Subject: Survey boats for our echo sounders

Hello,

We supply echo sounders and water samplers to builders of survey systems. They now want the carrier as well: a small uncrewed twin-hull boat, electrically driven and steered over the 5G network with a forward camera. We would take 600 a year and fit our instruments ourselves.

Two people launch it from an estate car. Afloat it may be 1.35 m long and 1.05 m wide, and weigh 20 kg with batteries and radios. For the car it must go down to 400 mm high without tools, with the antennas off and all else still connected.

It must carry 15 kg, batteries included, and give 70 N of static thrust. We need 2.5 m/s at best, 8 hours at 1 m/s, and turns on the spot. It works in fresh and salt water half a metre deep, among weed, in air up to 35 °C, and gets pushed over slipways.

It must take our own 14.8 V, 18 Ah packs (141 x 75 x 75 mm, 1.2 kg), changed on the bank without tools. Our instrument clamps locate in 8 mm holes at 25 mm pitch. Our cables need at least three spare M10 x 1.5 ports. The 5G antennas have type N plugs. Please add a type N socket for our stock folding radio antenna, 14 mm thick, and a place to stow it. We fit that one.

We can pay about €4,500 a boat without packs. I understand that you have machining, sheet metal, electronics and assembly in house, and regular suppliers of mouldings, castings, printed parts, composites, rubber, fabrics and plating.

Could you send us a proposal?

Regards,
Purchasing, instruments division

The designer's answer:

## What the water and the car ask

Two packs weigh 2.4 kg, so 12.6 kg of the load is left for instruments. With a boat of 17.5 kg that makes 30.1 kg afloat, or 15 kg a hull.

One pack holds 14.8 V x 18 Ah = 266 Wh. Over 8 hours that is 33 W, of which computer, radios, camera, lamp and fans take about 22 W. Two packs give 67 W and leave 45 W for the propellers. One pack goes in each hull, which also keeps the boat level.

The frame's worst case is all 12.6 kg in the middle of one crossbar, at 3 g over a slipway: 371 N.

## Choices that set the layout

| Question | Chosen | Alternative, and why it loses |
|---|---|---|
| Getting into the car | Hulls fold under the frame | A rigid frame stands 531 mm high over its sensor plugs (376 + 25 + 130). A bolted one needs twelve screws undone |
| Steering | Two fixed propellers, unequal thrust | One propeller of the same size needs 1.4 times the ideal power for 70 N, and with a rudder it cannot turn on the spot |
| Motor | Flooded, direct drive | A sealed motor adds a shaft seal that silt wears |
| Hull | One-piece rotational moulding | Injection-moulded halves of about 0.4 m² need some 12 MN of press (at 30 MPa) and a welded seam |

The price aim decides the hull process, and also makes one bracket, hatch base and motor mount serve both hulls.

## Hulls that float level and land on their keels

Each hull is 1,195 long, 376 deep and 170 wide. The flat inner faces stand 570 apart and leave a clear tunnel for a sonar. By my sum of the waterlines the boat draws about 215 mm light and 265 mm loaded. The propellers' tops, at 160, stay covered. The motor cable and cross-tube openings, at 338 and 343, stay above water. The skeg runs under each propeller, 13 below the blade tips.

The 4.5 mm polyethylene wall gives when it hits concrete, but it creeps and shrinks unevenly. So frame screws go into moulded-in steel inserts with buried flanges, disc springs keep the stern fittings tight, and each bracket has one hole slotted by 4 mm.

## A frame that folds and still carries

The crossbars are 25 mm square tube with 2 mm walls, drilled 8 mm at 25 pitch. Taken as a beam between the hulls' middles, 740 apart, the worst case gives 371 x 740 / 4 = 68.6 N m. At a hole the section modulus is about 955 mm³, so the stress is 72 MPa, against a yield near 170 MPa. A hole's edge sees about 2.3 times the mean stress, so fatigue from repeated knocks must still be worked out.

Each hull swings on two M6 bolts and is locked by two cam clamps. When the boat is carried, a hull with its lid, about 8 kg some 80 mm outboard of the hinge, tries to fold with 6 N m. I estimate 15 N m a clamp, so 30 N m a hull.

The leads between the hulls run in a hose of 25 mm bore. It lies in two bows, so it stays connected through the fold. No bend is tighter than 55 mm radius; the hose allows 45.

## Thrust without gears or seals

A 112 mm propeller needs 40^1.5 / √(2 x 1000 x 0.00985) = 57 W of ideal power for 40 N. The motor gives 0.45 N m at 3,000 rpm, or 141 W. I expect 40 N at its peak of 0.5 N m. The 35 N asked of each side then needs 0.44 N m, too near the 0.45 N m continuous rating to pass on an estimate: thrust and winding heat must be measured before release. At 470 rpm/V the motor makes 0.02 N m per ampere, so the controller's 25 A limit gives the 0.5 N m.

The pitch of 76 mm at 50 turns a second advances 3.8 m/s, which leaves slip for 2.5 m/s. The blades are swept to shed weed. The design thrust of 42 N on a bush flange of about 75 mm² is 0.6 MPa, with water as the lubricant.

## Hatches opened by hand, electronics that lift out

Six latches hold each lid. A sprung clip props each one shut. A tapered lip sinks 3.1 mm into an 8 mm sponge seal.

The clip springs are coiled from 316 wire, since 304 pits sooner in salt water. Pressed from 10.5 to 5.7 mm, the eight working coils see 1.16 x 69,000 x 0.4 x 4.8 / (π x 8 x 3.6²) = 470 MPa. Wire this thin breaks at about 1,600 MPa, and I allow half of that.

The electronics hang in a tub under the lid and come out with it. The leads leave through a clamp and run 340 mm or more to keyed plugs on a plate below. A fan moves hull air through each tub. The compass sits about 240 mm from the power board.

Full power is 800 / 14.8 = 54 A, 90% of the 60 A main fuse; whether it carries that in a warm hull is to be worked out from its derating curve. Each pack has its own 40 A fuse and each motor 30 A.

## How 600 boats a year are made

| Pieces | Material | Process, and what it asks |
|---|---|---|
| Hulls | LDPE | Rotational moulding; even wall, openings routed |
| Brackets, levers, latches, hatch bases, propellers | PA6-GF30 | Injection moulding; draft, cored ribs |
| Motor mounts and bases | PBT-GF30 | Injection moulding; bearing bore reamed |
| Lids, fairings; electronics covers | ASA; ABS V0 | Injection moulding |
| Latch clips | Acetal | Injection moulding |
| Crossbars | Aluminium 6063-T6 | Sawn, milled, anodised |
| Backing plates, trays, harness plates, camera stand | Aluminium 5052-H32 | Laser cut; tapped or bent as needed |
| Port fittings, C-shaped hose nuts, thumb nuts, rotor plates | Aluminium 6061-T6 | Turned, milled where needed, anodised |
| Hose barbs, mount caps | Acetal | Turned |
| Shafts, collars, cam barrels | Stainless 316 | Turned |
| Seals, gaskets | EPDM sponge | Die cut |
| Antenna clip | PA12 | Printed; one a boat |
| Light dome | Acrylic | Turned, polished |
| Clip springs | Stainless 316 | Coiled from wire |
| Circuit boards | FR4 | Reflow soldered |

Bought in: motor stators and magnet rings, bushes, inserts, screws, hose, plugs, fuses, fans, computer, autopilot, modem, radio and camera. The screws from M2.5 to M4 come with a nylon patch, since they would work loose without a lock; those in the thrusters take threadlocker instead.

## Building and servicing it

1. Fit the backing plates and loaded harness plates through each hatch opening, then the hatch base.
2. Build each thruster on the bench and bolt it through the hull. Lead in its cable, then fit the fairing and the propeller.
3. Build the frame with its brackets and clamps, and screw it to the hulls.
4. Fit the cross tube with its harness.
5. Plug each lid to its loaded tub while the two stand apart, then close them. Set the lids on and pin the latches to the hatch bases.

To change a pack, open six latches, part the plugs (on the port side the camera's too) and peel the pack's two loop bands off their hook pad. Change both packs together, charged alike: they lie in parallel, and a full one would drive a heavy current into a flat one. A thruster comes off with one cross bolt, once its cable is free.

## Check against the brief

| Target | Verdict |
|---|---|
| 1.35 x 1.05 m | Met: 1.195 x about 0.92 m over the latches |
| 20 kg | Met: 17.5 kg |
| Launched by two people | Missed until a pin locks each hull open |
| 400 mm folded, no tools, still connected | Hulls and frame about 250 mm; the hose arches above them, to be tested |
| 15 kg load | Crossbar met for a single knock, 72 of 170 MPa, but not shown for fatigue; brackets, hinges, trim and freeboard to be tested |
| 70 N, 2.5 m/s, turning on the spot | About 80 N expected; all to be tested |
| 8 h at 1 m/s | 45 W left for propulsion; to be tested |
| Steered over 5G, forward camera | Modem, autopilot and camera are in the model; control over the link to be tested |
| Half a metre of water, weed | About 265 mm draught; to be tested |
| 35 °C | To be tested |
| Salt water, slipways | Side knocks missed until the motor mount is strengthened or guarded; the rest to be tested |
| Packs changed without tools | Met: all by hand, and the 75 mm pack passes an opening about 100 mm wide |
| 8 mm at 25 pitch; M10 ports; type N | Met; four M10 ports are spare, two of them under the fairings |
| Stowing the radio antenna | Clip with a 14 mm jaw; grip to be tested |
| 600 a year | Processes chosen for it; output to be tested |
| €4,500 | Not costed, to be summed before we offer; the one-piece hull and shared mouldings serve it |

A trade-off that I accept, then faults to put right before release (the model still lacks the hull locking pins):

- The second hull folds only to 65°, where it meets the first one's propeller.
- Light or carried, the boat is held open by clamp friction alone; there is no detent. A hull that slips can strike or crush a carrier's hand, so before release each hull must get a locking pin that works without tools and has held it in a carrying test. Until then safe carrying is missed. Still to be worked out are the pin's place in the bracket, clear of the clamp's slot and lever, its size, and how it stays with the boat when it is drawn.
- A side knock of about 360 N at a propeller hub should break the motor mount (estimate). A loaded hull at 3 g gives 443 N, so the mount needs stronger ribs or a side guard.
- The starboard fuse board lies under the compass. Calibration absorbs only a steady field, so the heading error as loads switch must be measured, and the board moved if it upsets the steering.

design.py (build123d, millimetres) builds the pieces and their assembly, and ends with product, the parts list, where each made piece names the folder of its shop programs. Its other words: bodies: what moves as one, the first standing still; joins: how the copies of a body hold; joints: a tree, each at 0 in the pose drawn; stops: copies that meet at the end of a range; springs: their two ends; cables: drawn only; order: each copy with the way it comes from, and how far; show: about six seconds of the product at work; slings: cloth or cord fast to two bodies; carries: the load of its use; yearly: how many are made in a year; spec: the ratings, loads, sizes and flows of such a product; drives: what moves each axis; tools: tool points with their payload. Part 1 of 4:

FILE: design.py
"""Twin-hull survey boat with two thrusters, a folding frame and a 5G radio fit.

x runs forward from the tip of the skeg, y to port, z up from the keel.
On a hull, v runs outward from its flat face and h up from its deck.
"""
import functools
import math
from bisect import bisect

from build123d import *


SIDES = STARBOARD, PORT = (-1, 1)
DRAFT, LEAST_DRAFT = 1, 0.6

# Hull
FACE = 285  # centreline to each flat face
LENGTH, DEPTH, BEAM, KEEL = 1195, 376, 170, 15
WALL, EDGE = 4.5, 6
WIDEST, FOREFOOT, STEM_R, STEM_RUN_OUT = 600, 700, 527, 15
STERN_X, STERN_BEAM, CUT_OUT_X = 145, 88, 148
FULLNESS = [(-60, -0.01), (0, 0), (40, 0.015), (75, 0.055), (110, 0.13), (145, 0.285), (180, 0.52),
            (215, 0.75), (250, 0.89), (285, 0.955), (330, 0.987), (376, 1), (440, 1.01)]  # z, share of the deck's bulge
STERN = [(147, DEPTH, 7), (129, 305, 60), (90, 268, 60), (68, 188, 9), (CUT_OUT_X, 176, 45),
         (CUT_OUT_X, 37, 44), (8, 33, 8), (-2, 0, 8)]  # x, z, corner radius
NOSE_R, NOSE_FLARE = 18, 35
RIBS = [(152, 1121, 286), (176, 1042, 195), (201, 923, 104)]  # from, to, z
RIB_R, RIB_AXIS = 40, (30, 9)
KEEL_HOLES, KEEL_HOLE_Z, EYE_D, EYE_FLARE = (246, 446, 646), 30, 13, 6
BARS = AFT_BAR, FORE_BAR = (302, 902)
DECK_INSERTS, SIDE_INSERT_H = (18, 118), -30
INSERT_AF, INSERT_NECK, INSERT_L, INSERT_HEAD = 9.5, 8, 13, 2  # a hexagon head, flush with the skin
ANCHOR_D, ANCHOR_DEPTH, ANCHOR_TEETH, ANCHOR_TOOTH = 12, 5, 12, 1.1  # each insert's buried, serrated flange bears about 1000 N and 5 N m
FAIRING_SCREWS, TRANSOM_PAD = [(39, 356), (27, 228)], (20, 3)  # v, z; each stands on a square-faced pad: diameter, height
FAIRING_INSERT, BOSS_CORE = (10, 1.5, 14), (8.5, 19)  # self-tapping, M6 inside: thread, pitch, length; its blind cored hole: mouth, depth
SHRINK_SLOT = 4  # the far hole of each bracket and fairing is this much longer than wide, for the scatter of the hull's shrinkage
STERN_PORT_Z, CABLE_PORT_V, SPARE_PORT_V = 338, 17, 62

# Stern fairing
FAIRING = [(170, DEPTH, 0), (96, 371, 8), (42, 173, 10), (170, 159, 0)]  # x, z, corner radius
FAIRING_WALL, FAIRING_EDGE, SEAM = 2.5, 5, 0.4
WELL_D, WELL_L, WELL_FLOOR, CABLE_NOTCH_X, CABLE_NOTCH_W = 14.5, 70, 4, 100, 12

# Hatch; an inset is measured inward from its outline
HATCH_X, HATCH_CORNER = 602, 45
CORNER_U, CORNER_V, END_R, BOW_R = 174, (51, 107), 85, 1355  # centres of the corners and the arcs between them
BASE_H, BASE_WALL, LIP_H, LIP_IN, FLANGE_IN = 13, 3, 17.6, 6, 24
GASKET_IN, GASKET_T, GASKET_GAP = (6.3, 12.3), 5, 3.3  # squeezed by a third, outboard of the screws
LIP_TAPER = 12  # a narrow tongue, so that the latches can sink it into the seal
SCREW_PAD, BACKING_T, BACKING_IN = 9, 6, 10
BASE_SCREWS = [(k * u, v) for k in (-1, 1) for u, v in ((40, 23), (130, 23), (199, 42), (199, 116), (130, 140), (40, 145.5))]
PLATE_SCREWS = [(k * u, v) for k in (-1, 1) for u, v in ((85, 23), (168, 23), (168, 136), (85, 143.5))]  # hold the backing plates up
BASE_PILOTS = PLATE_SCREWS[1], PLATE_SCREWS[5]  # the base drops over these two heads
LID_H, LID_T, LID_SKIRT_H, LID_CROWN = 26, 3.5, 13.8, (9, 1.6)  # the lid can sink 0.8 further, so that every clip drops in
SEAL_IN, SEAL_T = (3.3, 11.3), 8  # squeezed 39%, and 31% once the latches' play is taken up
RIB_IN, BOSS_H, LID_RIB, PORT_RING = (11.6, 13.6), 16, 2, 32
RIM_MARK = 14, 0.6  # a shallow notch in the lid's rim behind each latch: width, depth
LID_V, END_PORT_U, PORT_PITCH, PORT_RECESS = 79, 182, 22, 0.8
LID_INSERTS = [(i * u, LID_V + j * v) for u, v in ((198, 23), (60, 40)) for i in (-1, 1) for j in (-1, 1)]
LID_BOSS_D, LID_INSERT_L, LID_INSERT_GROOVE = 15, 8, (2.5, 5)  # the lid's plastic fills the groove
M10_PORTS = [(-PORT_PITCH, LID_V), (PORT_PITCH, LID_V), (0, LID_V - PORT_PITCH), (0, LID_V + PORT_PITCH)]
M14_PORTS = [(-END_PORT_U, LID_V), (END_PORT_U, LID_V)]
PORT_CORD, PORT_SEAT, PORT_STEM, PORT_PAD = 1.5, 1.15, 14, 1  # O-ring seats of the M10 x 1.5 and M14 x 1.5 ports
M10_AF, M14_AF, HEAD_ROUND = 16, 21, 1.12  # the heads' corners are turned off to this share of the flats
ADAPTER_STEM, ADAPTER_RELIEF = 17, (10.2, 2.2)  # the counterbore takes the plain neck under a blank's head
M10_SPRING, M14_SPRING = (20, 10.2, 0.5, 0.7), (28, 14.2, 0.8, 1.5)  # DIN 2093 C: outside, bore, thickness, fitted height
M10_WASHER, M14_WASHER = (20, 10.5, 2), (28, 15, 2.5)  # ISO 7089: outside, bore, thickness
MOTOR_CABLE, DECK_CABLE = 6.5, 4.5  # each penetrator grips its own size

# Latch; o runs outward from the hatch's outline
LATCH_PITCH, LATCH_W, LATCH_GAP, LATCH_TOP_W, LATCH_SWING = 167, 29, 18, 22, 45
LATCH_PIVOT, CLIP_PIVOT, PIN_D, PIN_L = (5, 7), (4, 22), 3, 28  # o, h
PIN_KNURL = (3.2, 2.8, 4.5, 24)  # rolled, straight: diameters at crest and root, length, teeth
EAR_T, EAR_R, CLIP_SWING, STRUT = 3.5, 6, 10, 16.3
LUG_W, LUG_BORE, SHUT_OFF = LATCH_GAP - 0.4, PIN_D + 0.15, 3
SPRING_H, SPRING_FLOOR, CLIP_BACK, SPRING_D, SPRING_WIRE = 32.7, -8.3, -0.8, 4, 0.4
SPRING_FITTED, SPRING_FREE = round(CLIP_BACK - SPRING_FLOOR - 0.02, 2), 10.5  # eight working coils and two closed ends

# Electronics cover and trays
COVER_V, COVER_TOP, COVER_BOTTOM, COVER_FLOOR_H = 80, (392, 96, 40), (364, 78, 30), -90  # length, width, corner
COVER_WALL, COVER_EDGE, COVER_FLANGE_T, COVER_FLANGE_IN, COVER_RECESS_V = 2, 12, 2.5, 15, 41.3
COVER_RECESSES, COVER_RECESS = (-160, 0, 160), (140, 64, 30)  # u; length, width, corner
COVER_SCREWS = [(u, COVER_V + j * 49) for u in (-140, 0, 140) for j in (-1, 1)]
COVER_HOLE, POST_SLOT = 5.5, 1  # wide holes under the flanged heads, and the travel of each tray's slots, take up the cover's shrinkage
LEAD_CLAMP, LEAD_SLOT = (22, 50, 9), (15, 30, 3)  # the stub under the cover; the slot above it passes the plugs
GRIP_LAP, CLAMP_LIP, CLAMP_SINK, CLAMP_SCREWS = 1, 1.5, 2, [(0, k * 20) for k in (-1, 1)]
COVER_VENTS, COVER_VENT = [(k * u, COVER_V + j * 48.5) for k in (-1, 1) for j in (-1, 1) for u in (24, 122)], (20, 5)  # air outlets
TRAY, TRAY_T, TRAY_H, TRAY_SLOT, POST_L = (332, 70, 15), 2, -80, (44, 36), 50
POSTS = [(i * 159, j * 20) for i in (-1, 1) for j in (-1, 1)]
FAN, FAN_U, FAN_BORE, FAN_PITCH, GRILLE = (40, 10), -46, 38, 32, (5, 7)  # grille: width and pitch of its slots
BOARD_W, BOARD_T, BOARD_RIM, STANDOFF_L, STANDOFF_D = 60, 1.6, 4, 8, 4.2
SHORT_BOARD, LONG_BOARD, BOARD_END = 86, 110, 154
GAP_PAD, GAP_PAD_U = (40, 6.5), -118  # squeezed between the tray and each board's transistors
COMPUTER_U, COMPUTER_HOLES, HAT_GAP = 112, (58, 49), 12  # Raspberry Pi hole pattern
RADIO, RADIO_AT, NETWORK_U, RECEIVER_U = (60, 40, 14), (105, 10), 40, 143
# On each board, from its centre. Heavy leads are soldered in: x, y, and the step from the minus to the plus hole
CONTROLLER_SUPPLY, CONTROLLER_MOTOR, CONTROLLER_THROTTLE = (38, -10, -7), (-35, 0), (30, 21)
POWER_LEADS = {"battery": (44, 4, 8), "port": (44, -15.5, -7), "starboard": (32, -10, -7)}
POWER_PLUGS = {"port": (-32, 13), "starboard": (-44, 19), "switch": (-14, -25), "sense": (-14, 25)}
MOTOR_FUSES, FUSE_PEG = {"port": (12, -23), "starboard": (12, -13)}, 2.4
FUSE_INLET, FUSE_OUTLETS = (46, 8), [(-40 + 11 * k, -22) for k in range(6)]
VH_PLUG, XH_PLUG, PH_PLUG = 16.5, 10, 8  # mated heights of the JST plugs
BATTERY, BATTERY_X, BATTERY_Z, BAND_T, PAD_T = (141, 75, 75), 705, 213.9, 1.5, 2

# Harness: under each hatch a plate carries the fuses and the fixed half of every plug
XT90, XT60, MICRO_FIT = (22, 11, 46, 11), (16, 8, 34, 7), (14, 9, 34, 4)  # width, height, mated length, pitch of the leads
TWO_POLE, THREE_POLE, CONTACT = (16, 8, 41, 8), (24, 8, 41, 8), (4.2, 17)  # Powerpole 45 housings; their crimp contact's barrel and length
HARNESS_SCREWS, HARNESS_V, HARNESS_T, HARNESS_TOP = [(62, 23), (150, 23)], 8, 2, DEPTH - WALL - BACKING_T
HARNESS_U = (HARNESS_SCREWS[0][0] + HARNESS_SCREWS[1][0]) / 2
HARNESS_X, HARNESS_FLANGE = HATCH_X - HARNESS_U, 22
HARNESS_STEPS, TIE_U = [(56, 300), (88, 251), (40, 152)], 32  # half the plate's width, down to z; the lid's plugs stand in one column
HOLDER_U, SPLITTER_Z, SPLITTER_EARS, HOLDER_EAR = 24, 260, 33, (10, 3)  # the splitter stands aft of the middle, the pack's fuse forward
SPLITTER, PACK_FUSE, TIE, TIE_SLOT = (36, 56, 30), (36, 13, 34), (3.6, 1), (5, 6)
PLUGS = {"pack": (XT90, 80, 274, 1), "link": (TWO_POLE, -72, 274, -1), "main": (XT90, TIE_U, 246, 1), "motor": (THREE_POLE, TIE_U, 217, 1),
         "feed": (XT60, TIE_U, 191, 1), "signal": (MICRO_FIT, TIE_U, 170, 1)}  # its tie's place (u, z), and the way it is pulled apart
PACK_FUSE_Z = PLUGS["pack"][2] + XT90[3] / 2
BATTERY_WIRE, FEED_WIRE, MOTOR_CORE = 5, 4, 2.2  # 6 and 3.3 mm2, in silicone; one core of the motor cable
CLAMP_LANES = {"motor": (MOTOR_CABLE, 0, 9.5), ("feed", 1): (FEED_WIRE, -3, 2), ("feed", -1): (FEED_WIRE, 3, 2),
               ("main", 1): (BATTERY_WIRE, -3.2, -4.5), ("main", -1): (BATTERY_WIRE, 3.2, -4.5),
               "auxiliary": (3, -4.5, -11.5), "throttle": (2, -0.8, -11.5), "network": (4, 3.5, -11.5)}  # diameter, u, outward
LOOP_PLUG_U, LOOP_PLUG_H = -130, 9  # the starboard controller's own plug, over the power board

# Frame
BAR_W, BAR_WALL, BAR_HOLE, BAR_PITCH, BAR_HOLES, BAR_RUN_OUT = 25, 2, 8, 25, 22, 3
BAR_BREAK = 0.3  # the chamfer on each hole's mouth and on the round ends
HINGE_Y = BAR_PITCH * (BAR_HOLES - 1) / 2
HINGE_V, HINGE_H, FOLD = HINGE_Y - FACE, -BAR_W / 2, 90
NESTED_FOLD = 65  # the second hull folds as far as the propeller of the first
BRACKET_W, ARM_T, ARM_L, CHEEK_R, FOOT_T, FORK = 41, 14, 129, 38.5, 4, BAR_W + 0.1
BRACKET_RIB, CHEEK_WEB, TRUSS_PITCH, ARM_BOSS, ARM_TAPPED = 2.5, 3, 12.5, 12.5, (-32, 43, 68, 93)
CAM_R, CAM_LIFT, LEVER_L, LEVER_W, LEVER_SWING = 8.5, 0.8, 63, 20, 90
CAM_PAST = 0.1  # shut, the cam's centre has passed the stud's line, so the stud's pull holds the lever on its stop
BARREL_D, CAM_WASHER, THUMB_NUT, STUD_L = 10, (18, 3), (18, 10), 70
CAM_U = BRACKET_W / 2 + CAM_WASHER[1] + CAM_R + CAM_LIFT
TUBE_X, TUBE_Z, TUBE_HOLE, HOSE_ID, HOSE_OD = 363, 343, 35, 25, 32
HOSE_CREST = (400, 146, 355)  # x, y, z: the slack for the fold lies in a forward bow each side of the strap
BARB_THREAD, BARB_PITCH, BARB_BORE, BARB_FLANGE, BARB_TAIL = 33, 2, 20, (50, 6), 24
BARB_STEM = 20  # short enough for the groove cutter
BARB_RING, BARB_GROOVE = (39.3, 2.62), (3.5, 2)  # AS568-129 O-ring
C_NUT, C_NUT_GAP, C_NUT_FLUTE = (50, 10), 21, 8

# Thruster; its pieces are built along their own z, aft from the hull's cut-out
SHAFT_Z, SHAFT_V, MOUNT_X = 104, 12, 175  # in the middle of the hull's thickness
MOTOR_D, MOTOR_WALL, MOUNT_L, BASE_END = 40, 2.5, 20, 35.5
WEB_Z, WEB_T, TUBE_D, TUBE_END = 22, 3, 12, 57.5
TONGUE_W, TONGUE_T, TONGUE_RUN_OUT, SPINE = 32, 10, 9, (4.5, 3)  # the mount's tongue; its spine's width and height
RIM_NOTCH = 3, 5
MOTOR_SCREW_R, LEAD_R, LEAD_D, LEAD_Z, LEAD_BEND = 13, 11, 7, 14, 20  # the cable leaves the stator on the tongue's side
MOTOR_SCREWS = [(k * MOTOR_SCREW_R / math.sqrt(2), MOTOR_SCREW_R / math.sqrt(2)) for k in (-1, 1)]  # clear of the mount's tongue
STATOR_D, STATOR_Z, STATOR_TEETH, MAGNETS, AIR_GAP = 27.6, (38, 56), 12, 14, 0.5
ROTOR_D, RING_ID, ROTOR_Z, PLATE_T, SPIGOT_L = 36, 33, (36, 65), 3, 2
SHAFT_D, SHAFT_SPAN, BUSH, COLLAR, END_PLAY = 5, (13, 84), (7, 5, 11, 1), (11, 7), 0.1  # bush: seat, length, flange
JOURNAL_D, BUSH_BORE = SHAFT_D - 0.06, SHAFT_D + 0.04  # 0.07 of play once the bush is pressed in, 0.03 wet and hot
PROP_D, PROP_PITCH, HUB_Z, HUB_WALL, PROP_SCREW_R = 112, 76, (36.5, 77.5, 106.5), 2.5, 9.5
BLADE_Z, BLADE_LAND, COVE_R, COVE_SINK = 50, 0.9, 2, 0.1
BLADE = [(0, 17, 19.3, 0.9), (10, 17, 26, 1.9), (20, 17, 32, 2.7), (30, 17, 37.5, 3.2), (40, 17, 42, 3.5), (50, 17, 46, 3.5),
         (60, 17, 49.3, 3.1), (70, 17, 52, 2.3), (80, 18.5, 54, 1.3), (90, 25, 55.4, 0.9), (100, 35, PROP_D / 2, 0.9),
         (110, 45, 55.6, 0.9), (120, 52.5, 54.3, 0.9)]  # angle, inner and outer radius, thickness at the inner one

# Deck fittings
BLANK_H, BLANK_POCKET, ADAPTER_H, LIGHT_H, DOME, SWITCH_H = 8, (6, 2), 8, 15, (18, 20), 20
CLIP_H, CLIP_W, CLIP_T, CLIP_JAW, CLIP_SPIGOT = 36, 22, 11, 14, 3
CLIP_JAW_H, CLIP_THROAT, CLIP_THROAT_H, CLIP_ARM, CLIP_SCALLOP = 22, 13.4, 32, 2.7, 10
SOCKET_H, ANTENNA_D, ANTENNA_H, COUPLING_H = 16.5, 25, 250, (7, 25)
CONNECTOR_D, CONNECTOR_H, SLEEVE_SEAM, SLEEVE_FLUTES, STEM_D, STEM_H = (18, 23), 52, 30, 8, 10, 114  # the aft and the forward connector
DUST_CAP, DUST_CAP_WALL, TETHER, DUST_CAP_BEARING, DUST_CAP_SLANT = (13, 35), 1.5, (5, 1.2), -55, 20  # diameter, length; the tether's width and thickness
TETHER_EYE = STEM_D - 0.3  # stretched over the plug
CAMERA_D, CAMERA_BACK, CAMERA_FRONT, CAMERA_ROUNDS = 39, -14, 21, (13, 11)  # along its axis, from the trunnions; radii of the back and the shoulder
BEZEL, WINDOW, TRUNNION_D = (27, 2), (18, 1, 0.6), 9  # diameter and height; diameter, thickness and depth behind the bezel
CAMERA_V, CAMERA_H, TRUNNION_THREAD = ARM_TAPPED[2], 27, 7
CRADLE_T, CRADLE_L, CRADLE_GAP, PRONG_FOOT, PRONG_R = 2, 20, CAMERA_D + 1, 5, 4.5
CAMERA_PLUG = 10, 20, 6  # M8 x 1: diameter, length, thread


# ---------------------------------------------------------------- shared features

def round_corners(sketch, corners):
    for x, y, r in corners:
        if r:
            fillet(sketch.vertices().sort_by_distance((x, y, 0))[0], r)


def outline(corners):
    """A polygon whose corners (x, y, radius) are rounded."""
    with BuildSketch() as s:
        with BuildLine():
            Polyline(*[c[:2] for c in corners], close=True)
        make_face()
        round_corners(s, [c for c in corners if len(c) > 2])
    return s.sketch


def grown(sketch, by):
    with BuildSketch() as s:
        add(sketch)
        if by:
            offset(amount=by)
    return s.sketch


def disc(d, x=0, y=0):
    with BuildSketch() as s:
        with Locations((x, y)):
            Circle(d / 2)
    return s.sketch


def slot(d, travel, angle, x=0, y=0):
    """A round hole drawn out by travel at that angle."""
    with BuildSketch() as s:
        with Locations((x, y)):
            SlotCenterToCenter(travel, d, angle) if travel else Circle(d / 2)
    return s.sketch


def hexagon(flats, x=0, y=0):
    with BuildSketch() as s:
        with Locations((x, y)):
            RegularPolygon(flats / 2, 6, major_radius=False)
    return s.sketch


def oblong(length, width, r=0, x=0, y=0):
    with BuildSketch() as s:
        with Locations((x, y)):
            RectangleRounded(length, width, r) if r else Rectangle(length, width)
    return s.sketch


def prism(sketch, start, end, draft=0, on=Plane.XY):
    """The sketch extruded from start to end along the plane's normal, narrowing by the draft."""
    way, solids = on.z_dir * (end - start), []
    for face in (on.offset(start) * sketch).faces():
        face = face if face.normal_at().dot(way) > 0 else -face
        solids.append(Solid.extrude_taper(face, way, draft) if draft else Solid.extrude(face, way))
    return Compound(solids) if len(solids) > 1 else solids[0]


def turned(profile):
    """A profile of (radius, z) or (radius, z, corner radius) revolved about z."""
    with BuildPart() as p:
        revolve(Plane.XZ * outline(profile), Axis.Z)
    return p.part


def ring(d, bore, z0, z1):
    return turned([(bore / 2, z0), (d / 2, z0), (d / 2, z1), (bore / 2, z1)])


def waisted(d, half, on=Plane.XY, at=(0, 0)):
    """A hole left by two drafted core pins that meet in the middle."""
    return [prism(disc(d + 2 * half * slope(LEAST_DRAFT), *at), k * half, 0, LEAST_DRAFT, on) for k in (-1, 1)]


def slope(angle):
    return math.tan(math.radians(angle))


def polar(centre, r, angle):
    return centre[0] + r * math.cos(math.radians(angle)), centre[1] + r * math.sin(math.radians(angle))


# ---------------------------------------------------------------- hull and stern fairing

def fullness(z):
    """How far the outer side has swelled at height z, on a smooth curve through FULLNESS."""
    k = min(max(bisect([p[0] for p in FULLNESS], z) - 1, 0), len(FULLNESS) - 2)
    (z0, f0), (z1, f1) = FULLNESS[k], FULLNESS[k + 1]
    before, after = FULLNESS[max(k - 1, 0)], FULLNESS[min(k + 2, len(FULLNESS) - 1)]
    step, t = z1 - z0, (z - z0) / (z1 - z0)
    m0, m1 = (f1 - before[1]) / (z1 - before[0]), (after[1] - f0) / (after[0] - z0)
    return (1 - t) ** 2 * ((1 + 2 * t) * f0 + t * step * m0) + t * t * ((3 - 2 * t) * f1 + (t - 1) * step * m1)


def stem_x(z):
    return FOREFOOT + math.sqrt(STEM_R**2 - (STEM_R - z) ** 2)


def breadth(x, z):
    """The hull's thickness: each waterline is widest amidships and fines off to the stem and the stern."""
    if x < WIDEST:
        plan = 1 - (BEAM - STERN_BEAM) / (BEAM - KEEL) * ((WIDEST - x) / (WIDEST - STERN_X)) ** 2.3
    else:
        plan = 1 - ((x - WIDEST) / (stem_x(math.hypot(max(z, 0), 25)) + STEM_RUN_OUT - WIDEST)) ** 2.15
        plan = plan if plan > 0 else math.tanh(2 * plan) / 2
    return KEEL + (BEAM - KEEL) * plan * fullness(z)


@functools.cache
def bulge(wall):
    """All that lies inboard of the outer side, less a wall: a loft through the frames."""
    def side(x, z):
        lean = math.hypot(1, breadth(x + 0.5, z) - breadth(x - 0.5, z), breadth(x, z + 0.5) - breadth(x, z - 0.5))
        return Vector(x, breadth(x, z) - wall * lean, z)

    frames = []
    for x in range(-30, LENGTH + 45, 45):
        points = [side(x, z) for z in range(-20, DEPTH + 45, 22)]
        back = Wire.make_polygon([points[-1], (x, -BEAM, points[-1].Z), (x, -BEAM, points[0].Z), points[0]], close=False)
        frames.append(Wire([Edge.make_spline(points, parameters=list(range(len(points)))), *back.edges()]))
    return Solid.make_loft(frames)


@functools.cache
def hull_outline():
    tip = (stem_x(DEPTH), DEPTH)
    with BuildSketch() as s:
        with BuildLine():
            Polyline(tip, *[c[:2] for c in STERN], (FOREFOOT, 0))
            TangentArc((FOREFOOT, 0), tip, tangent=(1, 0))
        make_face()
        round_corners(s, [*STERN, (*tip, EDGE + 1)])
    return s.sketch


def across(sketch, v0, v1):
    """A side view (x, z) extruded across the hull."""
    return prism(sketch, -v0, -v1, on=Plane.XZ)


def nose_waste(wall):
    """What is taken off the stemhead to leave a blunt, round nose."""
    centre = (LENGTH - NOSE_R, NOSE_R - 0.5)
    apex = centre[0] + NOSE_R / slope(NOSE_FLARE / 2)
    plan = outline([(apex - 140, -0.5), (apex, -0.5, NOSE_R), (apex - 140, 140 * slope(NOSE_FLARE) - 0.5)])
    with BuildPart() as nose:
        add(prism(grown(plan, -wall), DEPTH - 90, DEPTH + 0.4 - wall))
        fillet(nose.edges().group_by(Axis.Z)[-1].filter_by(lambda e: e.center().X > apex - 130), EDGE - wall)
    with BuildPart() as p:
        with Locations((centre[0] + 1, -20, DEPTH - 80)):
            Box(60, 100, 100, align=Align.MIN)
        add(nose.part, mode=Mode.SUBTRACT)
    return p.part


def rib(x0, x1, z, wall):
    """A stiffening rib on the flat face: two long spindles that meet in a crest."""
    v, off = RIB_AXIS
    root, middle, half = math.hypot(v, off) - 1 - wall, (x0 + x1) / 2, (x1 - x0) / 2 + 3
    with BuildPart() as p:
        with BuildSketch(Plane((middle, v, z + off), (1, 0, 0), (0, 0, 1))):
            with Locations((0, root)):
                Ellipse(half, RIB_R - wall - root)
            Rectangle(2 * half, root, align=(Align.CENTER, Align.MIN))
        revolve(axis=Axis((middle, v, z + off), (1, 0, 0)))
        with Locations((middle, wall + 0.5, z)):
            Box(LENGTH, RIB_R, RIB_R, align=(Align.CENTER, Align.MAX, Align.MAX), mode=Mode.INTERSECT)
        mirror(about=Plane.XY.offset(z))
    return p.part


def eye(x, z, wall):
    """A moulded hole right through the hull, flared at both mouths."""
    thick, r = breadth(x, z), EYE_D / 2 + wall
    land = EYE_FLARE + wall * math.tan(math.pi / 8)
    profile = [(0, -1), (r + land + 1, -1), (r, land), (r, thick - land), (r + land + 5, thick + 5), (0, thick + 5)]
    return Plane((x, 0, z), z_dir=(0, 1, 0)) * turned(profile)


def transom(v, z):
    """The plane of the sloping transom at a point, its normal outward."""
    (x0, z0, _), (x1, z1, _) = STERN[:2] if z > STERN[1][1] else STERN[2:4]
    return Plane((x0 + (x1 - x0) * (z - z0) / (z1 - z0), v, z), (0, 1, 0), (z1 - z0, 0, x0 - x1))


def deck_seats():
    return [Plane((x, v, DEPTH), (1, 0, 0), (0, 0, 1)) for x in BARS for v in DECK_INSERTS]


def side_seats():
    return [Plane((x, 0, DEPTH + SIDE_INSERT_H), (1, 0, 0), (0, -1, 0)) for x in BARS]


def fairing_seats():
    return [Plane((round(transom(v, z).origin.X) - TRANSOM_PAD[1], v, z), (0, 1, 0), (-1, 0, 0)) for v, z in FAIRING_SCREWS]


def insert_seats():
    return deck_seats() + side_seats()


def domed(d, top, centre=ANCHOR_D / 2 - INSERT_L):
    """A round end on an insert's axis, about the centre of its anchor or of its core pin's tip."""
    with BuildPart() as p:
        add(prism(disc(d), top, centre))
        with Locations((0, 0, centre)):
            Sphere(d / 2, arc_size2=0, align=(Align.CENTER, Align.CENTER, Align.MAX))
    return p.part


@functools.cache
def hull_insert_form():
    """Head, neck and serrated anchor, down from z = 0."""
    teeth = outline([polar((0, 0), ANCHOR_D / 2 + (-ANCHOR_TOOTH if k % 2 else 0.1), 180 * k / ANCHOR_TEETH) for k in range(2 * ANCHOR_TEETH)])
    with BuildPart() as p:
        add(domed(ANCHOR_D, -ANCHOR_DEPTH))
        add(prism(teeth, 0, -INSERT_L - 1), mode=Mode.INTERSECT)
        add(prism(disc(INSERT_NECK), 0, -ANCHOR_DEPTH))
        add(prism(hexagon(INSERT_AF), 0, -INSERT_HEAD))
    return p.part


def transom_pad():
    r, height = TRANSOM_PAD[0] / 2, TRANSOM_PAD[1]
    return turned([(0, 0), (r - 0.5, 0), (r, -2 * height - 1), (0, -2 * height - 1)])


def boss_core():
    """The drafted, round-ended pin over which the powder builds a closed boss behind each transom pad."""
    r, depth = BOSS_CORE[0] / 2, BOSS_CORE[1]
    return turned([(0, 0), (r, 0), (r - depth * slope(DRAFT), -depth, r - 0.75), (0, -depth)])


@functools.cache
def hull_form(wall):
    """The hull as a solid: its outside for wall 0, else the room inside that wall."""
    with BuildPart() as p:
        add(across(grown(hull_outline(), -wall), wall, BEAM + 20))
        add(bulge(wall), mode=Mode.INTERSECT)
        fillet([e for f in p.faces().sort_by(SortBy.AREA)[-2:] for e in f.edges()], EDGE - wall)
        add(nose_waste(wall), mode=Mode.SUBTRACT)
        add([rib(*r, wall) for r in RIBS])
        add([eye(x, KEEL_HOLE_Z, wall) for x in KEEL_HOLES] + [eye(MOUNT_X, SHAFT_Z, wall)], mode=Mode.SUBTRACT)
        if wall:
            over_insert, over_core = domed(ANCHOR_D + 2 * wall + 0.4, 5), domed(BOSS_CORE[0] + 2 * wall, 5, BOSS_CORE[0] / 2 - BOSS_CORE[1])
            add([seat * over_insert for seat in insert_seats()] + [seat * over_core for seat in fairing_seats()], mode=Mode.SUBTRACT)
            fillet(p.edges(Select.NEW), 1)  # the powder fills the corner round each
        else:
            add([seat * transom_pad() for seat in fairing_seats()])
    return p.part


def port_seat(d):
    return d + 3.8


def port_hole(d, depth):
    """A clearance hole for a bulkhead fitting, with the seat of its O-ring at z = 0."""
    seat, bore = port_seat(d) / 2, d / 2 + 0.1
    return turned([(0, 1), (seat, 1), (seat, -PORT_SEAT), (bore, -PORT_SEAT), (bore, -depth), (0, -depth)])


def stern_seat(d):
    return d + 4.1


def stern_hole(d):
    """A clearance hole, countersunk so that the fitting's head crushes its O-ring by a fifth."""
    seat, bore = stern_seat(d) / 2, d / 2 + 0.1
    return turned([(0, 1), (seat + 1, 1), (bore, bore - seat), (bore, -WALL - 1), (0, -WALL - 1)])


def hatch_opening():
    return Pos(HATCH_X, 0) * hatch_outline(FLANGE_IN)


@functools.cache
def make_port_hull():
    with BuildPart() as p:
        add(hull_form(0))
        add(hull_form(WALL), mode=Mode.SUBTRACT)
        add([seat * hull_insert_form() for seat in insert_seats()], mode=Mode.SUBTRACT)
        add([seat * boss_core() for seat in fairing_seats()], mode=Mode.SUBTRACT)
        add([prism(hatch_opening(), DEPTH + 1, DEPTH - WALL - 1),
             *[prism(disc(4.5, HATCH_X + u, v), DEPTH + 1, DEPTH - WALL - 1) for u, v in BASE_SCREWS],
             *[prism(disc(3.2, HATCH_X + u, v), DEPTH + 1, DEPTH - WALL - 1) for u, v in PLATE_SCREWS],
             across(disc(TUBE_HOLE, TUBE_X, TUBE_Z), -1, WALL + 1),
             transom(CABLE_PORT_V, STERN_PORT_Z) * stern_hole(10),
             transom(SPARE_PORT_V, STERN_PORT_Z) * stern_hole(14)], mode=Mode.SUBTRACT)
    return p.part


def mirrored(part, plane=Plane.XZ):
    with BuildPart() as p:
        add(part)
        mirror(about=plane, mode=Mode.REPLACE)
    return p.part


def make_starboard_hull():
    return mirrored(make_port_hull())


def fairing_form(wall):
    """The hull's lines carried on aft; the flat side leans in by the draft."""
    with BuildPart() as p:
        add(across(grown(outline(FAIRING), -wall), -10, BEAM))
        add(bulge(wall), mode=Mode.INTERSECT)
        split(bisect_by=Plane((STERN_X, wall, 0), z_dir=(slope(DRAFT), 1, 0)))
        sides = p.faces().filter_by(lambda f: abs(f.normal_at().Y) > 0.5)
        fillet([e for f in sides for e in f.edges() if e.center().X < FAIRING[0][0] - wall - 1], FAIRING_EDGE - wall)
    return p.part


def fairing_parting():
    """All that lies forward of the fairing's rim."""
    with BuildSketch() as s:
        add(grown(hull_outline(), SEAM))
        add(outline([(STERN[0][0] - 1, DEPTH - 8), (STERN[0][0] - 1, DEPTH + 60), (FOREFOOT, DEPTH + 60), (FOREFOOT, 0),
                     (CUT_OUT_X - 20, 0), (CUT_OUT_X - 20, STERN[4][1]), (CUT_OUT_X + 20, STERN[4][1])]))
    return across(s.sketch, -60, BEAM + 60)


def at_fairing_screws(d, start, end, draft=0):
    """Round at the upper screw, and slotted toward it at the lower one."""
    (v0, z0), (v1, z1) = FAIRING_SCREWS
    angle = math.degrees(math.atan2(z0 - z1, v1 - v0))
    return [seat * prism(slot(d, travel, angle), start, end, draft) for seat, travel in zip(fairing_seats(), (0, SHRINK_SLOT))]


def fairing_wells(extra):
    """Wells for the two screws, grown by extra, from the aft face in to the hull's inserts."""
    return at_fairing_screws(WELL_D + 2 * (extra + WELL_L * slope(DRAFT)), WELL_L, WELL_FLOOR * (extra == 0), DRAFT)


def fairing_holes():
    return at_fairing_screws(6.6, 0, WELL_FLOOR)


@functools.cache
def make_port_fairing():
    with BuildPart() as room:
        add(fairing_form(FAIRING_WALL))
        add(fairing_wells(FAIRING_WALL), mode=Mode.SUBTRACT)
        fillet(room.edges(Select.NEW), FAIRING_WALL / 2)
    with BuildPart() as p:
        add(fairing_form(0))
        add(room.part, mode=Mode.SUBTRACT)
        add(fairing_parting(), mode=Mode.SUBTRACT)
        add(fairing_wells(0) + fairing_holes(), mode=Mode.SUBTRACT)
        add(fairing_notch(), mode=Mode.SUBTRACT)
    return p.part


def fairing_notch():
    """The way for the motor cable through the fairing's floor."""
    near, far = SHAFT_V - CABLE_NOTCH_W / 2, SHAFT_V + CABLE_NOTCH_W / 2
    plan = outline([(CABLE_NOTCH_X, near + 1, 4), (CUT_OUT_X, near), (CUT_OUT_X, far), (CABLE_NOTCH_X, far - 1, 4)])
    return prism(plan, FAIRING[3][1] - 5, FAIRING[2][1])


def make_starboard_fairing():
    return mirrored(make_port_fairing())


# ---------------------------------------------------------------- hatch

@functools.cache
def hatch_outline(inset=0):
    """Straight along the flat face, bowed with the deck's outer edge."""
    near, far = CORNER_V
    with BuildSketch() as s:
        with BuildLine():
            Line((-CORNER_U, near), (CORNER_U, near))
            RadiusArc((CORNER_U, near), (CORNER_U, far), -END_R)
            RadiusArc((CORNER_U, far), (-CORNER_U, far), -BOW_R)
            RadiusArc((-CORNER_U, far), (-CORNER_U, near), -END_R)
        make_face()
        offset(amount=HATCH_CORNER - inset)
    return s.sketch


def hatch_band(outer, inner):
    with BuildSketch() as s:
        add(hatch_outline(outer))
        add(hatch_outline(inner), mode=Mode.SUBTRACT)
    return s.sketch


def latch_places():
    """Six places on the outline: x along it, y outward."""
    centre_v, r = CORNER_V[1] - math.sqrt(BOW_R**2 - CORNER_U**2), BOW_R + HATCH_CORNER
    inner = [Pos(k * LATCH_PITCH, CORNER_V[0] - HATCH_CORNER) * Rot(0, 0, 180) for k in (-1, 0, 1)]
    outer = [Pos(0, centre_v) * Rot(0, 0, -math.degrees(math.asin(k * LATCH_PITCH / r))) * Pos(0, r) for k in (-1, 0, 1)]
    return inner + outer


def ledge():
    """The two ends of the ledge on which the clip's foot stands; it is square to the strut."""
    return polar(CLIP_PIVOT, STRUT + 0.05, -72.5), polar(CLIP_PIVOT, STRUT + 0.05, -64.7)


def between_ears():
    """The room between a lug's two ears; its sides lean, because the mould's halves shut off on them."""
    h, half, lean = LATCH_PIVOT[1], LUG_W / 2 - EAR_T, BASE_H * slope(SHUT_OFF)
    return prism(outline([(lean - half, h - BASE_H), (half - lean, h - BASE_H), (half + lean, h + BASE_H), (-half - lean, h + BASE_H)]),
                 -2 * EAR_R - 1, 2, on=Plane.XZ)


def ear_slots():
    """Each ear is a hook over the pin, open below."""
    (o, h), r = LATCH_PIVOT, LUG_BORE / 2
    with BuildSketch() as s:
        with BuildLine():
            Polyline((o - r, h), (o - r - h * slope(DRAFT), 0), (o + r + h * slope(DRAFT), 0), (o + r, h))
            ThreePointArc((o + r, h), (o, h + r), (o - r, h))
        make_face()
    with BuildPart() as p:
        add(prism(s.sketch, -LUG_W / 2, LUG_W / 2, on=Plane.YZ))
        add(between_ears(), mode=Mode.SUBTRACT)
    return p.part


@functools.cache
def latch_lug():
    """Two hooks over the pin and a saddle under it, so that the mould leaves the pin's hole without a drill or a side core."""
    root, tip = ledge()
    with BuildSketch() as s:
        with BuildLine():
            Polyline(polar(LATCH_PIVOT, EAR_R, -90), (-1, 0.7), (-1, 11.2), polar(LATCH_PIVOT, 3.9, 90))
            RadiusArc(polar(LATCH_PIVOT, 3.9, 90), root, 3.9)
            Line(root, tip)
            RadiusArc(tip, polar(LATCH_PIVOT, EAR_R, -90), EAR_R)
        make_face()
    (o, h), r = LATCH_PIVOT, LUG_BORE / 2
    with BuildSketch() as seat:
        with BuildLine():
            Polyline((o + r, h), (o + 2 * EAR_R, h), (o + 2 * EAR_R, BASE_H), (-2, BASE_H), (-2, h - r - 1), (o - r - 1, h - r - 1), (o - r, h - r), (o, h - r))
            RadiusArc((o, h - r), (o + r, h), -r)
        make_face()
    with BuildPart() as over_saddle:
        add(prism(seat.sketch, -LUG_W, LUG_W, on=Plane.YZ))
        add(between_ears(), mode=Mode.INTERSECT)
    with BuildPart() as p:
        add(prism(s.sketch, -LUG_W / 2, LUG_W / 2, on=Plane.YZ))
        add(over_saddle.part, mode=Mode.SUBTRACT)
        add(ear_slots(), mode=Mode.SUBTRACT)
    return p.part


def pin_hole(at, d, length=LATCH_W + 2):
    return prism(disc(d, *at), -length / 2, length / 2, on=Plane.YZ)


@functools.cache
def make_hatch_base():
    flange_h = GASKET_GAP + BASE_WALL
    with BuildPart() as groove:
        add(prism(hatch_outline(BASE_WALL), GASKET_GAP, BASE_H - BASE_WALL, DRAFT))
        add(prism(hatch_outline(LIP_IN), BASE_H - BASE_WALL, GASKET_GAP, DRAFT), mode=Mode.SUBTRACT)
    with BuildPart() as channel:
        add(prism(hatch_outline(BASE_WALL - GASKET_GAP * slope(DRAFT)), 0, GASKET_GAP, DRAFT))
        add(prism(hatch_outline(FLANGE_IN - BASE_WALL), GASKET_GAP, 0, DRAFT), mode=Mode.SUBTRACT)
        add([prism(disc(SCREW_PAD, *at), GASKET_GAP, 0, DRAFT) for at in (*BASE_SCREWS, *BASE_PILOTS)], mode=Mode.SUBTRACT)
        add([prism(disc(6.1, *at), 0, GASKET_GAP, DRAFT) for at in BASE_PILOTS])
    with BuildPart() as p:
        add(prism(hatch_outline(), 0, BASE_H, DRAFT))
        add(prism(hatch_outline(LIP_IN + 0.6), BASE_H, LIP_H, LIP_TAPER))
        add(prism(hatch_outline(LIP_IN + BASE_WALL), LIP_H, flange_h, DRAFT), mode=Mode.SUBTRACT)
        add(prism(hatch_outline(FLANGE_IN - 0.2), 0, flange_h, DRAFT), mode=Mode.SUBTRACT)
        add(channel.part, mode=Mode.SUBTRACT)
        add(groove.part, mode=Mode.SUBTRACT)
        add([prism(disc(4.5, *at), 0, flange_h) for at in BASE_SCREWS], mode=Mode.SUBTRACT)
        add([place * latch_lug() for place in latch_places()])
    return p.part


def make_deck_gasket():
    with BuildPart() as p:
        extrude(hatch_band(*GASKET_IN), GASKET_T, dir=(0, 0, 1))
    return p.part


def backing_outline(k):
    """A quarter of a frame, so that it goes in through the opening: k is -1 along the flat face, 1 along the outer edge."""
    with BuildSketch() as s:
        add(hatch_band(BACKING_IN, FLANGE_IN + 0.5))
        add(oblong(2 * CORNER_U, BEAM, 0, CORNER_U + 15, LID_V + k * (BEAM / 2 + 15)), mode=Mode.INTERSECT)
    return s.sketch


def backing_holes(k):
    """Place and size of each tapped hole."""
    return [((u, v), d) for screws, d in ((BASE_SCREWS + HARNESS_SCREWS, 4), (PLATE_SCREWS, 3)) for u, v in screws if u > 0 and k * (v - LID_V) > 0]


def backing_plate(k):
    with BuildPart() as p:
        extrude(backing_outline(k), BACKING_T, dir=(0, 0, 1))
        for at, d in backing_holes(k):
            with Locations(at):
                Hole(d / 2)
    return p.part


def make_inner_backing_plate():
    return backing_plate(-1)


def make_outer_backing_plate():
    return backing_plate(1)


def lid_ports():
    """Four M10 ports in hexagonal recesses that stop the fittings turning, and two M14 ports."""
    small = [Pos(*at, LID_H - PORT_RECESS) * port_hole(10, LID_T - PORT_RECESS + PORT_PAD) for at in M10_PORTS]
    recesses = [prism(hexagon(M10_AF + 0.3, *at), LID_H - PORT_RECESS, LID_H + 1) for at in M10_PORTS]
    return small + recesses + [Pos(*at, LID_H) * port_hole(14, LID_T) for at in M14_PORTS]


def port_bracing(at):
    """A ring round an end port, with ribs that carry a knock on its antenna out to the rim."""
    under, end = LID_H - LID_T, math.copysign(PORT_RING, at[0])
    with BuildPart() as p:
        add(prism(disc(PORT_RING + 2 * LID_RIB, *at), under, BOSS_H + 0.5, LEAST_DRAFT))
        add(prism(oblong(LID_RIB, BEAM, 0, *at), under, BOSS_H + 0.5, LEAST_DRAFT))
        add(prism(oblong(PORT_RING + 10, LID_RIB, 0, at[0] + end, at[1]), under, BOSS_H + 0.5, LEAST_DRAFT))
        add(prism(disc(PORT_RING, *at), BOSS_H, under, LEAST_DRAFT), mode=Mode.SUBTRACT)
        add(prism(hatch_outline(sum(RIB_IN) / 2), BOSS_H, under), mode=Mode.INTERSECT)
    return p.part


def lid_insert_form():
    with BuildPart() as p:
        add(prism(hexagon(INSERT_AF), 0, -LID_INSERT_L))
        add(ring(LID_BOSS_D, INSERT_NECK, *[-depth for depth in LID_INSERT_GROOVE]), mode=Mode.SUBTRACT)
    return p.part


@functools.cache
def make_lid():
    under, (crown, drop) = LID_H - LID_T, LID_CROWN
    with BuildPart() as fence:
        add(prism(hatch_outline(RIB_IN[0]), under, BOSS_H, DRAFT))
        add(prism(hatch_outline(RIB_IN[1]), BOSS_H, under, DRAFT), mode=Mode.SUBTRACT)
    with BuildPart() as room:
        add(prism(hatch_outline(BASE_WALL), LID_SKIRT_H, under, DRAFT))
        fillet(room.edges().group_by(Axis.Z)[-1], LID_T / 2)
        add(fence.part, mode=Mode.SUBTRACT)
        fillet(room.edges(Select.LAST).group_by(Axis.Z)[-1], LID_RIB / 2)
    with BuildPart() as p:
        add(prism(hatch_outline(0.2), LID_SKIRT_H, LID_H - drop, DRAFT))
        add(prism(hatch_outline(0.2 + (LID_H - drop - LID_SKIRT_H) * slope(DRAFT)), LID_H - drop, LID_H,
                  math.degrees(math.atan2(crown - 1, drop))))
        add(room.part, mode=Mode.SUBTRACT)
        add([place * prism(oblong(RIM_MARK[0], 4, 0, 0, 1.6 - RIM_MARK[1]), LID_H, LID_SKIRT_H, DRAFT) for place in latch_places()], mode=Mode.SUBTRACT)
        add([port_bracing(at) for at in M14_PORTS])
        add([prism(disc(LID_BOSS_D, *at), under, BOSS_H, DRAFT) for at in LID_INSERTS])
        add([prism(disc(10, *at), under, BOSS_H, DRAFT) for at in COVER_SCREWS])
        add([prism(disc(22, *at), under, under - PORT_PAD, 30) for at in M10_PORTS])
        add([Pos(*at, LID_H) * lid_insert_form() for at in LID_INSERTS], mode=Mode.SUBTRACT)
        add([prism(disc(5, *at), BOSS_H, BOSS_H + 7) for at in COVER_SCREWS], mode=Mode.SUBTRACT)
        for tool in lid_ports():
            add(tool, mode=Mode.SUBTRACT)
    return p.part


def make_lid_seal():
    with BuildPart() as p:
        extrude(hatch_band(*SEAL_IN), SEAL_T, dir=(0, 0, 1))
    return p.part


LATCH_TAB = [(-13, 29.2), (-7.6, 42.3)]  # the ribbed thumb face
LATCH_EDGE, LATCH_DIMPLE = 0.9, (10, 2.2, 40.3, -5.4)  # the dimple behind the thumb face: width, height, h, floor
CLIP_RIB = 6, 1  # width, height
LATCH_HEEL = (4.15, 0.8)  # meets the base's wall when the latch is wide open

@functools.cache
def latch_moulding():
    side = outline([LATCH_HEEL, (11, 8.5, 3), (8.4, 24, 14), (2.4, 34, 10), (-3.8, 37.5, 3), (-4.6, 42.8, 1.2), (*LATCH_TAB[1], 1),
                    (*LATCH_TAB[0], 1), (-11.5, LID_H + 0.04), (-9, LID_H), (1, 25.4, 1), (1, 4.3)])
    front = outline([(-LATCH_W / 2, 0), (LATCH_W / 2, 0), (LATCH_W / 2, 26, 20), (LATCH_TOP_W / 2, 44),
                     (-LATCH_TOP_W / 2, 44), (-LATCH_W / 2, 26, 20)])
    window = outline([(-2.15, 20), (-2.15, 29.4), (SPRING_FLOOR, 29.8), (SPRING_FLOOR, 35.4), (-3, 36.2), (20, 37), (20, -1), (0, -1), (0, 20)])
    with BuildPart() as gap:
        add(prism(window, -LATCH_W, LATCH_W, on=Plane.YZ))
        add(prism(oblong(LATCH_GAP + 40 * slope(LEAST_DRAFT), 100), -20, 20, LEAST_DRAFT, on=Plane.XZ), mode=Mode.INTERSECT)
    with BuildPart() as p:
        add(prism(side, -LATCH_W, LATCH_W, on=Plane.YZ))
        add(prism(front, -LATCH_TAB[0][0] + 1, -20, LEAST_DRAFT, on=Plane.XZ), mode=Mode.INTERSECT)
        back = p.faces().filter_by(lambda f: abs(f.normal_at().X) < 0.01 and f.normal_at().Y > 0.1)
        fillet([e for f in back for e in f.edges() if abs(e.center().X) > LATCH_GAP / 2], LATCH_EDGE)
        add(gap.part, mode=Mode.SUBTRACT)
        width, height, level, floor = LATCH_DIMPLE
        add(prism(oblong(width, height, 0.9, 0, level), 3, -floor, 3, on=Plane.XZ), mode=Mode.SUBTRACT)
        add(prism(disc(SPRING_D - 1.1, 0, SPRING_H), -SPRING_FLOOR, -SPRING_FLOOR - 3, 5, on=Plane.XZ))
        (o0, h0), (o1, h1) = LATCH_TAB
        for t in (0.2, 0.5, 0.8):
            o, h = o0 + t * (o1 - o0), h0 + t * (h1 - h0)
            add(prism(oblong(13, 2, 0.8, 0, h), -o - 0.8, -o + 1.1, 8, on=Plane.XZ))
    return p.part


def make_latch():
    with BuildPart() as p:
        add(latch_moulding())
        add([pin_hole(at, PIN_D) for at in (LATCH_PIVOT, CLIP_PIVOT)], mode=Mode.SUBTRACT)
    return p.part


def make_latch_clip():
    """A rocker whose foot props the latch shut; pressing its head swings the foot off the ledge."""
    heel, toe = polar(CLIP_PIVOT, STRUT, -71.5), polar(CLIP_PIVOT, STRUT, -63.5)
    side = outline([heel, toe, (10.6, 14), (7.2, 25, 20), (1.9, 35), (CLIP_BACK, 35), (CLIP_BACK, 28), (1, 25.6), (1, 20), (7.4, 15), (9.1, 11)])
    spine = outline([(9.6, 14.5), (9.6 + CLIP_RIB[1], 15), (7.6 + CLIP_RIB[1], 25.5, 20), (2.2 + CLIP_RIB[1], 34.4, 1), (1.5, 34.4), (6, 24)])
    with BuildPart() as p:
        add(prism(side, 0, LATCH_GAP / 2 - 0.3, 0.5, on=Plane.YZ))
        add(prism(spine, 0, CLIP_RIB[0] / 2, 3, on=Plane.YZ))
        add(prism(disc(2.6, 2.2, 29), LATCH_GAP / 2, 1.2, DRAFT, on=Plane.YZ), mode=Mode.SUBTRACT)
        mirror(about=Plane.YZ)
        add(waisted(PIN_D + 0.15, LATCH_GAP / 2, Plane.YZ, CLIP_PIVOT), mode=Mode.SUBTRACT)
        add(prism(disc(SPRING_D - 1.5, 0, SPRING_H), -CLIP_BACK - 0.2, 1.2 - CLIP_BACK, 15, on=Plane.XZ))  # seats the spring's other end
    return p.part


def make_clip_spring():
    return ring(SPRING_D, SPRING_D - 2 * SPRING_WIRE, 0, SPRING_FITTED)


def cover_form(wall):
    """The tub as a solid, with three upright recesses a side for its screws."""
    top = BOSS_H - COVER_FLANGE_T
    sections = [Pos(0, COVER_V, h) * oblong(a - 2 * wall, b - 2 * wall, r - wall)
                for (a, b, r), h in ((COVER_TOP, top), (COVER_BOTTOM, COVER_FLOOR_H + wall))]
    with BuildPart() as p:
        loft(sections, ruled=True)
        fillet(p.edges().group_by(Axis.Z)[0], COVER_EDGE - wall)
        length, width, corner = COVER_RECESS
        for u in COVER_RECESSES:
            for k in (-1, 1):
                recess = oblong(length + 2 * wall, width + 2 * wall, corner + wall, u, COVER_V + k * (COVER_RECESS_V + width / 2))
                add(prism(recess, COVER_FLOOR_H + 8, top + 1, DRAFT), mode=Mode.SUBTRACT)
    return p.part


def grille_slots(u):
    width, pitch = GRILLE
    return [oblong(width, round(2 * math.sqrt((FAN_BORE / 2 - 1.5) ** 2 - (k * pitch) ** 2)), 2.4, u + k * pitch, COVER_V) for k in range(-2, 3)]


@functools.cache
def make_electronics_cover():
    top, floor = BOSS_H - COVER_FLANGE_T, COVER_FLOOR_H + COVER_WALL
    room = cover_form(COVER_WALL)
    with BuildPart() as p:
        add(cover_form(0))
        add(prism(hatch_outline(COVER_FLANGE_IN), top, BOSS_H))
        under_flange = p.faces().filter_by(Plane.XY).sort_by(Axis.Z)[-2]
        fillet(under_flange.inner_wires()[0].edges(), COVER_FLANGE_T / 2)
        add([room, Solid.extrude(room.faces().sort_by(Axis.Z)[-1], (0, 0, COVER_FLANGE_T))], mode=Mode.SUBTRACT)
        add([prism(disc(7.5, u, COVER_V + v), floor, TRAY_H, DRAFT) for u, v in POSTS + CLAMP_SCREWS])
        add([prism(disc(4, u, COVER_V + v), TRAY_H, TRAY_H - 7.5) for u, v in POSTS], mode=Mode.SUBTRACT)
        add([prism(disc(COVER_HOLE, *at), top, BOSS_H) for at in COVER_SCREWS], mode=Mode.SUBTRACT)
        add([prism(disc(4, u, COVER_V + v), TRAY_H, TRAY_H - 5.5) for u, v in CLAMP_SCREWS], mode=Mode.SUBTRACT)
        add([prism(disc(3.4, u, COVER_V + v), TRAY_H, COVER_FLOOR_H) for u, v in CLAMP_SCREWS], mode=Mode.SUBTRACT)
        add(prism(oblong(*LEAD_SLOT, 0, COVER_V), floor, COVER_FLOOR_H, 3), mode=Mode.SUBTRACT)
        # The fan draws the hull's air through a grille and a collar; it leaves by slots in the flange.
        # The cover is turned round for the starboard lid, so it has a grille each side of its middle
        for u in (FAN_U, -FAN_U):
            add(prism(disc(FAN_BORE + 3.2, u, COVER_V), floor, TRAY_H - 0.3, DRAFT))
            add(prism(disc(FAN_BORE + 0.2, u, COVER_V), TRAY_H, floor, DRAFT), mode=Mode.SUBTRACT)
            add([prism(slot, floor, COVER_FLOOR_H, 3) for slot in grille_slots(u)], mode=Mode.SUBTRACT)
        add([prism(oblong(*COVER_VENT, 2, *at), BOSS_H, top, 3) for at in COVER_VENTS], mode=Mode.SUBTRACT)
    return p.part


def board_holes(length, u=0):
    return [(u + i * (length / 2 - BOARD_RIM), j * (BOARD_W / 2 - BOARD_RIM)) for i in (-1, 1) for j in (-1, 1)]


CONTROLLER_U, AFT_U, FORE_U = SHORT_BOARD / 2 - BOARD_END, LONG_BOARD / 2 - BOARD_END, BOARD_END - LONG_BOARD / 2
COMPUTER_STUDS = [(COMPUTER_U + i * COMPUTER_HOLES[0] / 2, j * COMPUTER_HOLES[1] / 2) for i in (-1, 1) for j in (-1, 1)]
FAN_SCREWS = [(FAN_U + k * FAN_PITCH / 2, k * FAN_PITCH / 2) for k in (-1, 1)]
RADIO_HOLES = [(k * (RADIO[0] / 2 - 8), 0) for k in (-1, 1)]
RADIO_SCREWS = [(RADIO_AT[0] + u, RADIO_AT[1]) for u, _ in RADIO_HOLES]


def tray_holes():
    """One pattern serves the upper and the lower tray of both lids."""
    return sorted({*board_holes(SHORT_BOARD, CONTROLLER_U), *board_holes(LONG_BOARD, AFT_U), *board_holes(LONG_BOARD, FORE_U), *COMPUTER_STUDS})


def tray_outline():
    with BuildSketch() as s:
        RectangleRounded(*TRAY)
        SlotOverall(*TRAY_SLOT, mode=Mode.SUBTRACT)
        with Locations((FAN_U, 0)):
            Circle(FAN_BORE / 2, mode=Mode.SUBTRACT)
        with Locations(*POSTS):
            SlotCenterToCenter(POST_SLOT, 3.4, mode=Mode.SUBTRACT)
        with Locations(*RADIO_SCREWS):
            Circle(3.4 / 2, mode=Mode.SUBTRACT)
    return s.sketch


def make_tray():
    with BuildPart() as p:
        extrude(tray_outline(), TRAY_T)
        with Locations(*tray_holes()):
            Hole(STANDOFF_D / 2)
        with Locations(*FAN_SCREWS):
            Hole(3 / 2)
    return p.part


def bare_board(length):
    with BuildPart() as p:
        with BuildSketch():
            Rectangle(length, BOARD_W)
            with Locations(*board_holes(length)):
                Circle(3.2 / 2, mode=Mode.SUBTRACT)
        extrude(amount=BOARD_T)
    return p.part


def make_speed_controller():
    return bare_board(SHORT_BOARD)


def make_fuse_board():
    return bare_board(LONG_BOARD)


def make_power_board():
    with BuildPart() as p:
        add(bare_board(LONG_BOARD))
        with Locations(*MOTOR_FUSES.values()):
            Hole(FUSE_PEG / 2)
    return p.part


HARNESS_HOLES = [(i * HOLDER_U, SPLITTER_Z + j * SPLITTER_EARS - HARNESS_TOP) for i in (-1, 1) for j in (-1, 1)]
HARNESS_FIXINGS = [(u - HARNESS_U, v - HARNESS_V) for u, v in HARNESS_SCREWS]


def harness_web(top):
    """Symmetric, so that it serves both hulls; y runs up to the flange at 0. Each tie has a slot over and under its plug."""
    edge, level = [], top
    for half, z in HARNESS_STEPS:
        edge += [(half, level, 0 if level == top else 4), (half, z - HARNESS_TOP, 4)]
        level = z - HARNESS_TOP
    slots = {(i * u, z + j * (size[0] + TIE_SLOT[1]) / 2 - HARNESS_TOP) for size, u, z, _ in PLUGS.values() for i in (-1, 1) for j in (-1, 1)}
    with BuildSketch() as s:
        add(outline([*[(-x, y, r) for x, y, r in edge], *edge[::-1]]))
        with Locations(*sorted(slots)):
            RectangleRounded(*TIE_SLOT, 0.5, mode=Mode.SUBTRACT)
    return s.sketch


def make_harness_plate():
    t, half = HARNESS_T, HARNESS_STEPS[0][0]
    flange = outline([(-3 * t, 0), (0, 0, 2 * t), (0, HARNESS_FLANGE), (-t, HARNESS_FLANGE), (-t, t, t), (-3 * t, t)])
    with BuildPart() as p:
        extrude(harness_web(-3 * t), t, dir=(0, 0, 1))
        add(prism(flange, -half, half, on=Plane.YZ))
        add([prism(disc(3, *at), 0, t) for at in HARNESS_HOLES], mode=Mode.SUBTRACT)
        add([prism(disc(4.5, *at), 0, t, on=Plane.XZ) for at in HARNESS_FIXINGS], mode=Mode.SUBTRACT)
    return p.part


# ---------------------------------------------------------------- frame

def bar_stations():
    return [BAR_PITCH * k - HINGE_Y for k in range(BAR_HOLES)]


def make_crossbar():
    """Square tube along y; its ends are rounded about the hinges."""
    with BuildPart() as p:
        with BuildSketch(Plane.XZ):
            RectangleRounded(BAR_W, BAR_W, 1)
            Rectangle(BAR_W - 2 * BAR_WALL, BAR_W - 2 * BAR_WALL, mode=Mode.SUBTRACT)
        extrude(amount=HINGE_Y + BAR_W / 2, both=True)
        add(prism(bar_side(), -BAR_W, BAR_W, on=Plane.YZ), mode=Mode.INTERSECT)
        add([prism(disc(BAR_HOLE, y), -BAR_W, BAR_W, on=Plane.YZ) for y in bar_stations()], mode=Mode.SUBTRACT)
        with Locations(*[(0, y) for y in bar_stations()[2:-2]]):
            Hole(BAR_HOLE / 2)
        sides = [face for axis in (Axis.X, Axis.Z) for face in (p.faces().filter_by(axis).sort_by(axis)[k] for k in (0, -1))]
        chamfer([edge for face in sides for mouth in face.inner_wires() for edge in mouth.edges()], BAR_BREAK)
    return p.part


def bar_side():
    """The round ends run out gently into the faces, so that they clear the brackets."""
    r = BAR_W / 2 - 0.2
    with BuildSketch() as s:
        with BuildLine():
            for k in (-1, 1):
                top, nose, bottom = (polar((k * HINGE_Y, 0), k * r, a) for a in (90 - BAR_RUN_OUT, 0, BAR_RUN_OUT - 90))
                ThreePointArc(top, nose, bottom)
                for y, z in (top, bottom):
                    Line((y, z), (0, z + math.copysign(y * slope(BAR_RUN_OUT), z)))
        make_face()
    return s.sketch


def arc_band(r0, r1, a0, a1, corner):
    """A piece of a ring about the hinge."""
    hinge = (HINGE_V, HINGE_H)
    with BuildSketch() as s:
        with BuildLine():
            for r in (r0, r1):
                CenterArc(hinge, r, a0, a1 - a0)
            for a in (a0, a1):
                Line(polar(hinge, r0, a), polar(hinge, r1, a))
        make_face()
        fillet(s.vertices(), corner)
    return s.sketch


def clamp_slot():
    with BuildSketch() as s:
        with BuildLine(mode=Mode.PRIVATE) as path:
            CenterArc((HINGE_V, HINGE_H), BAR_PITCH, 180 + 0.5, FOLD - 1)
        SlotArc(path.wire(), 6.6)
    return s.sketch
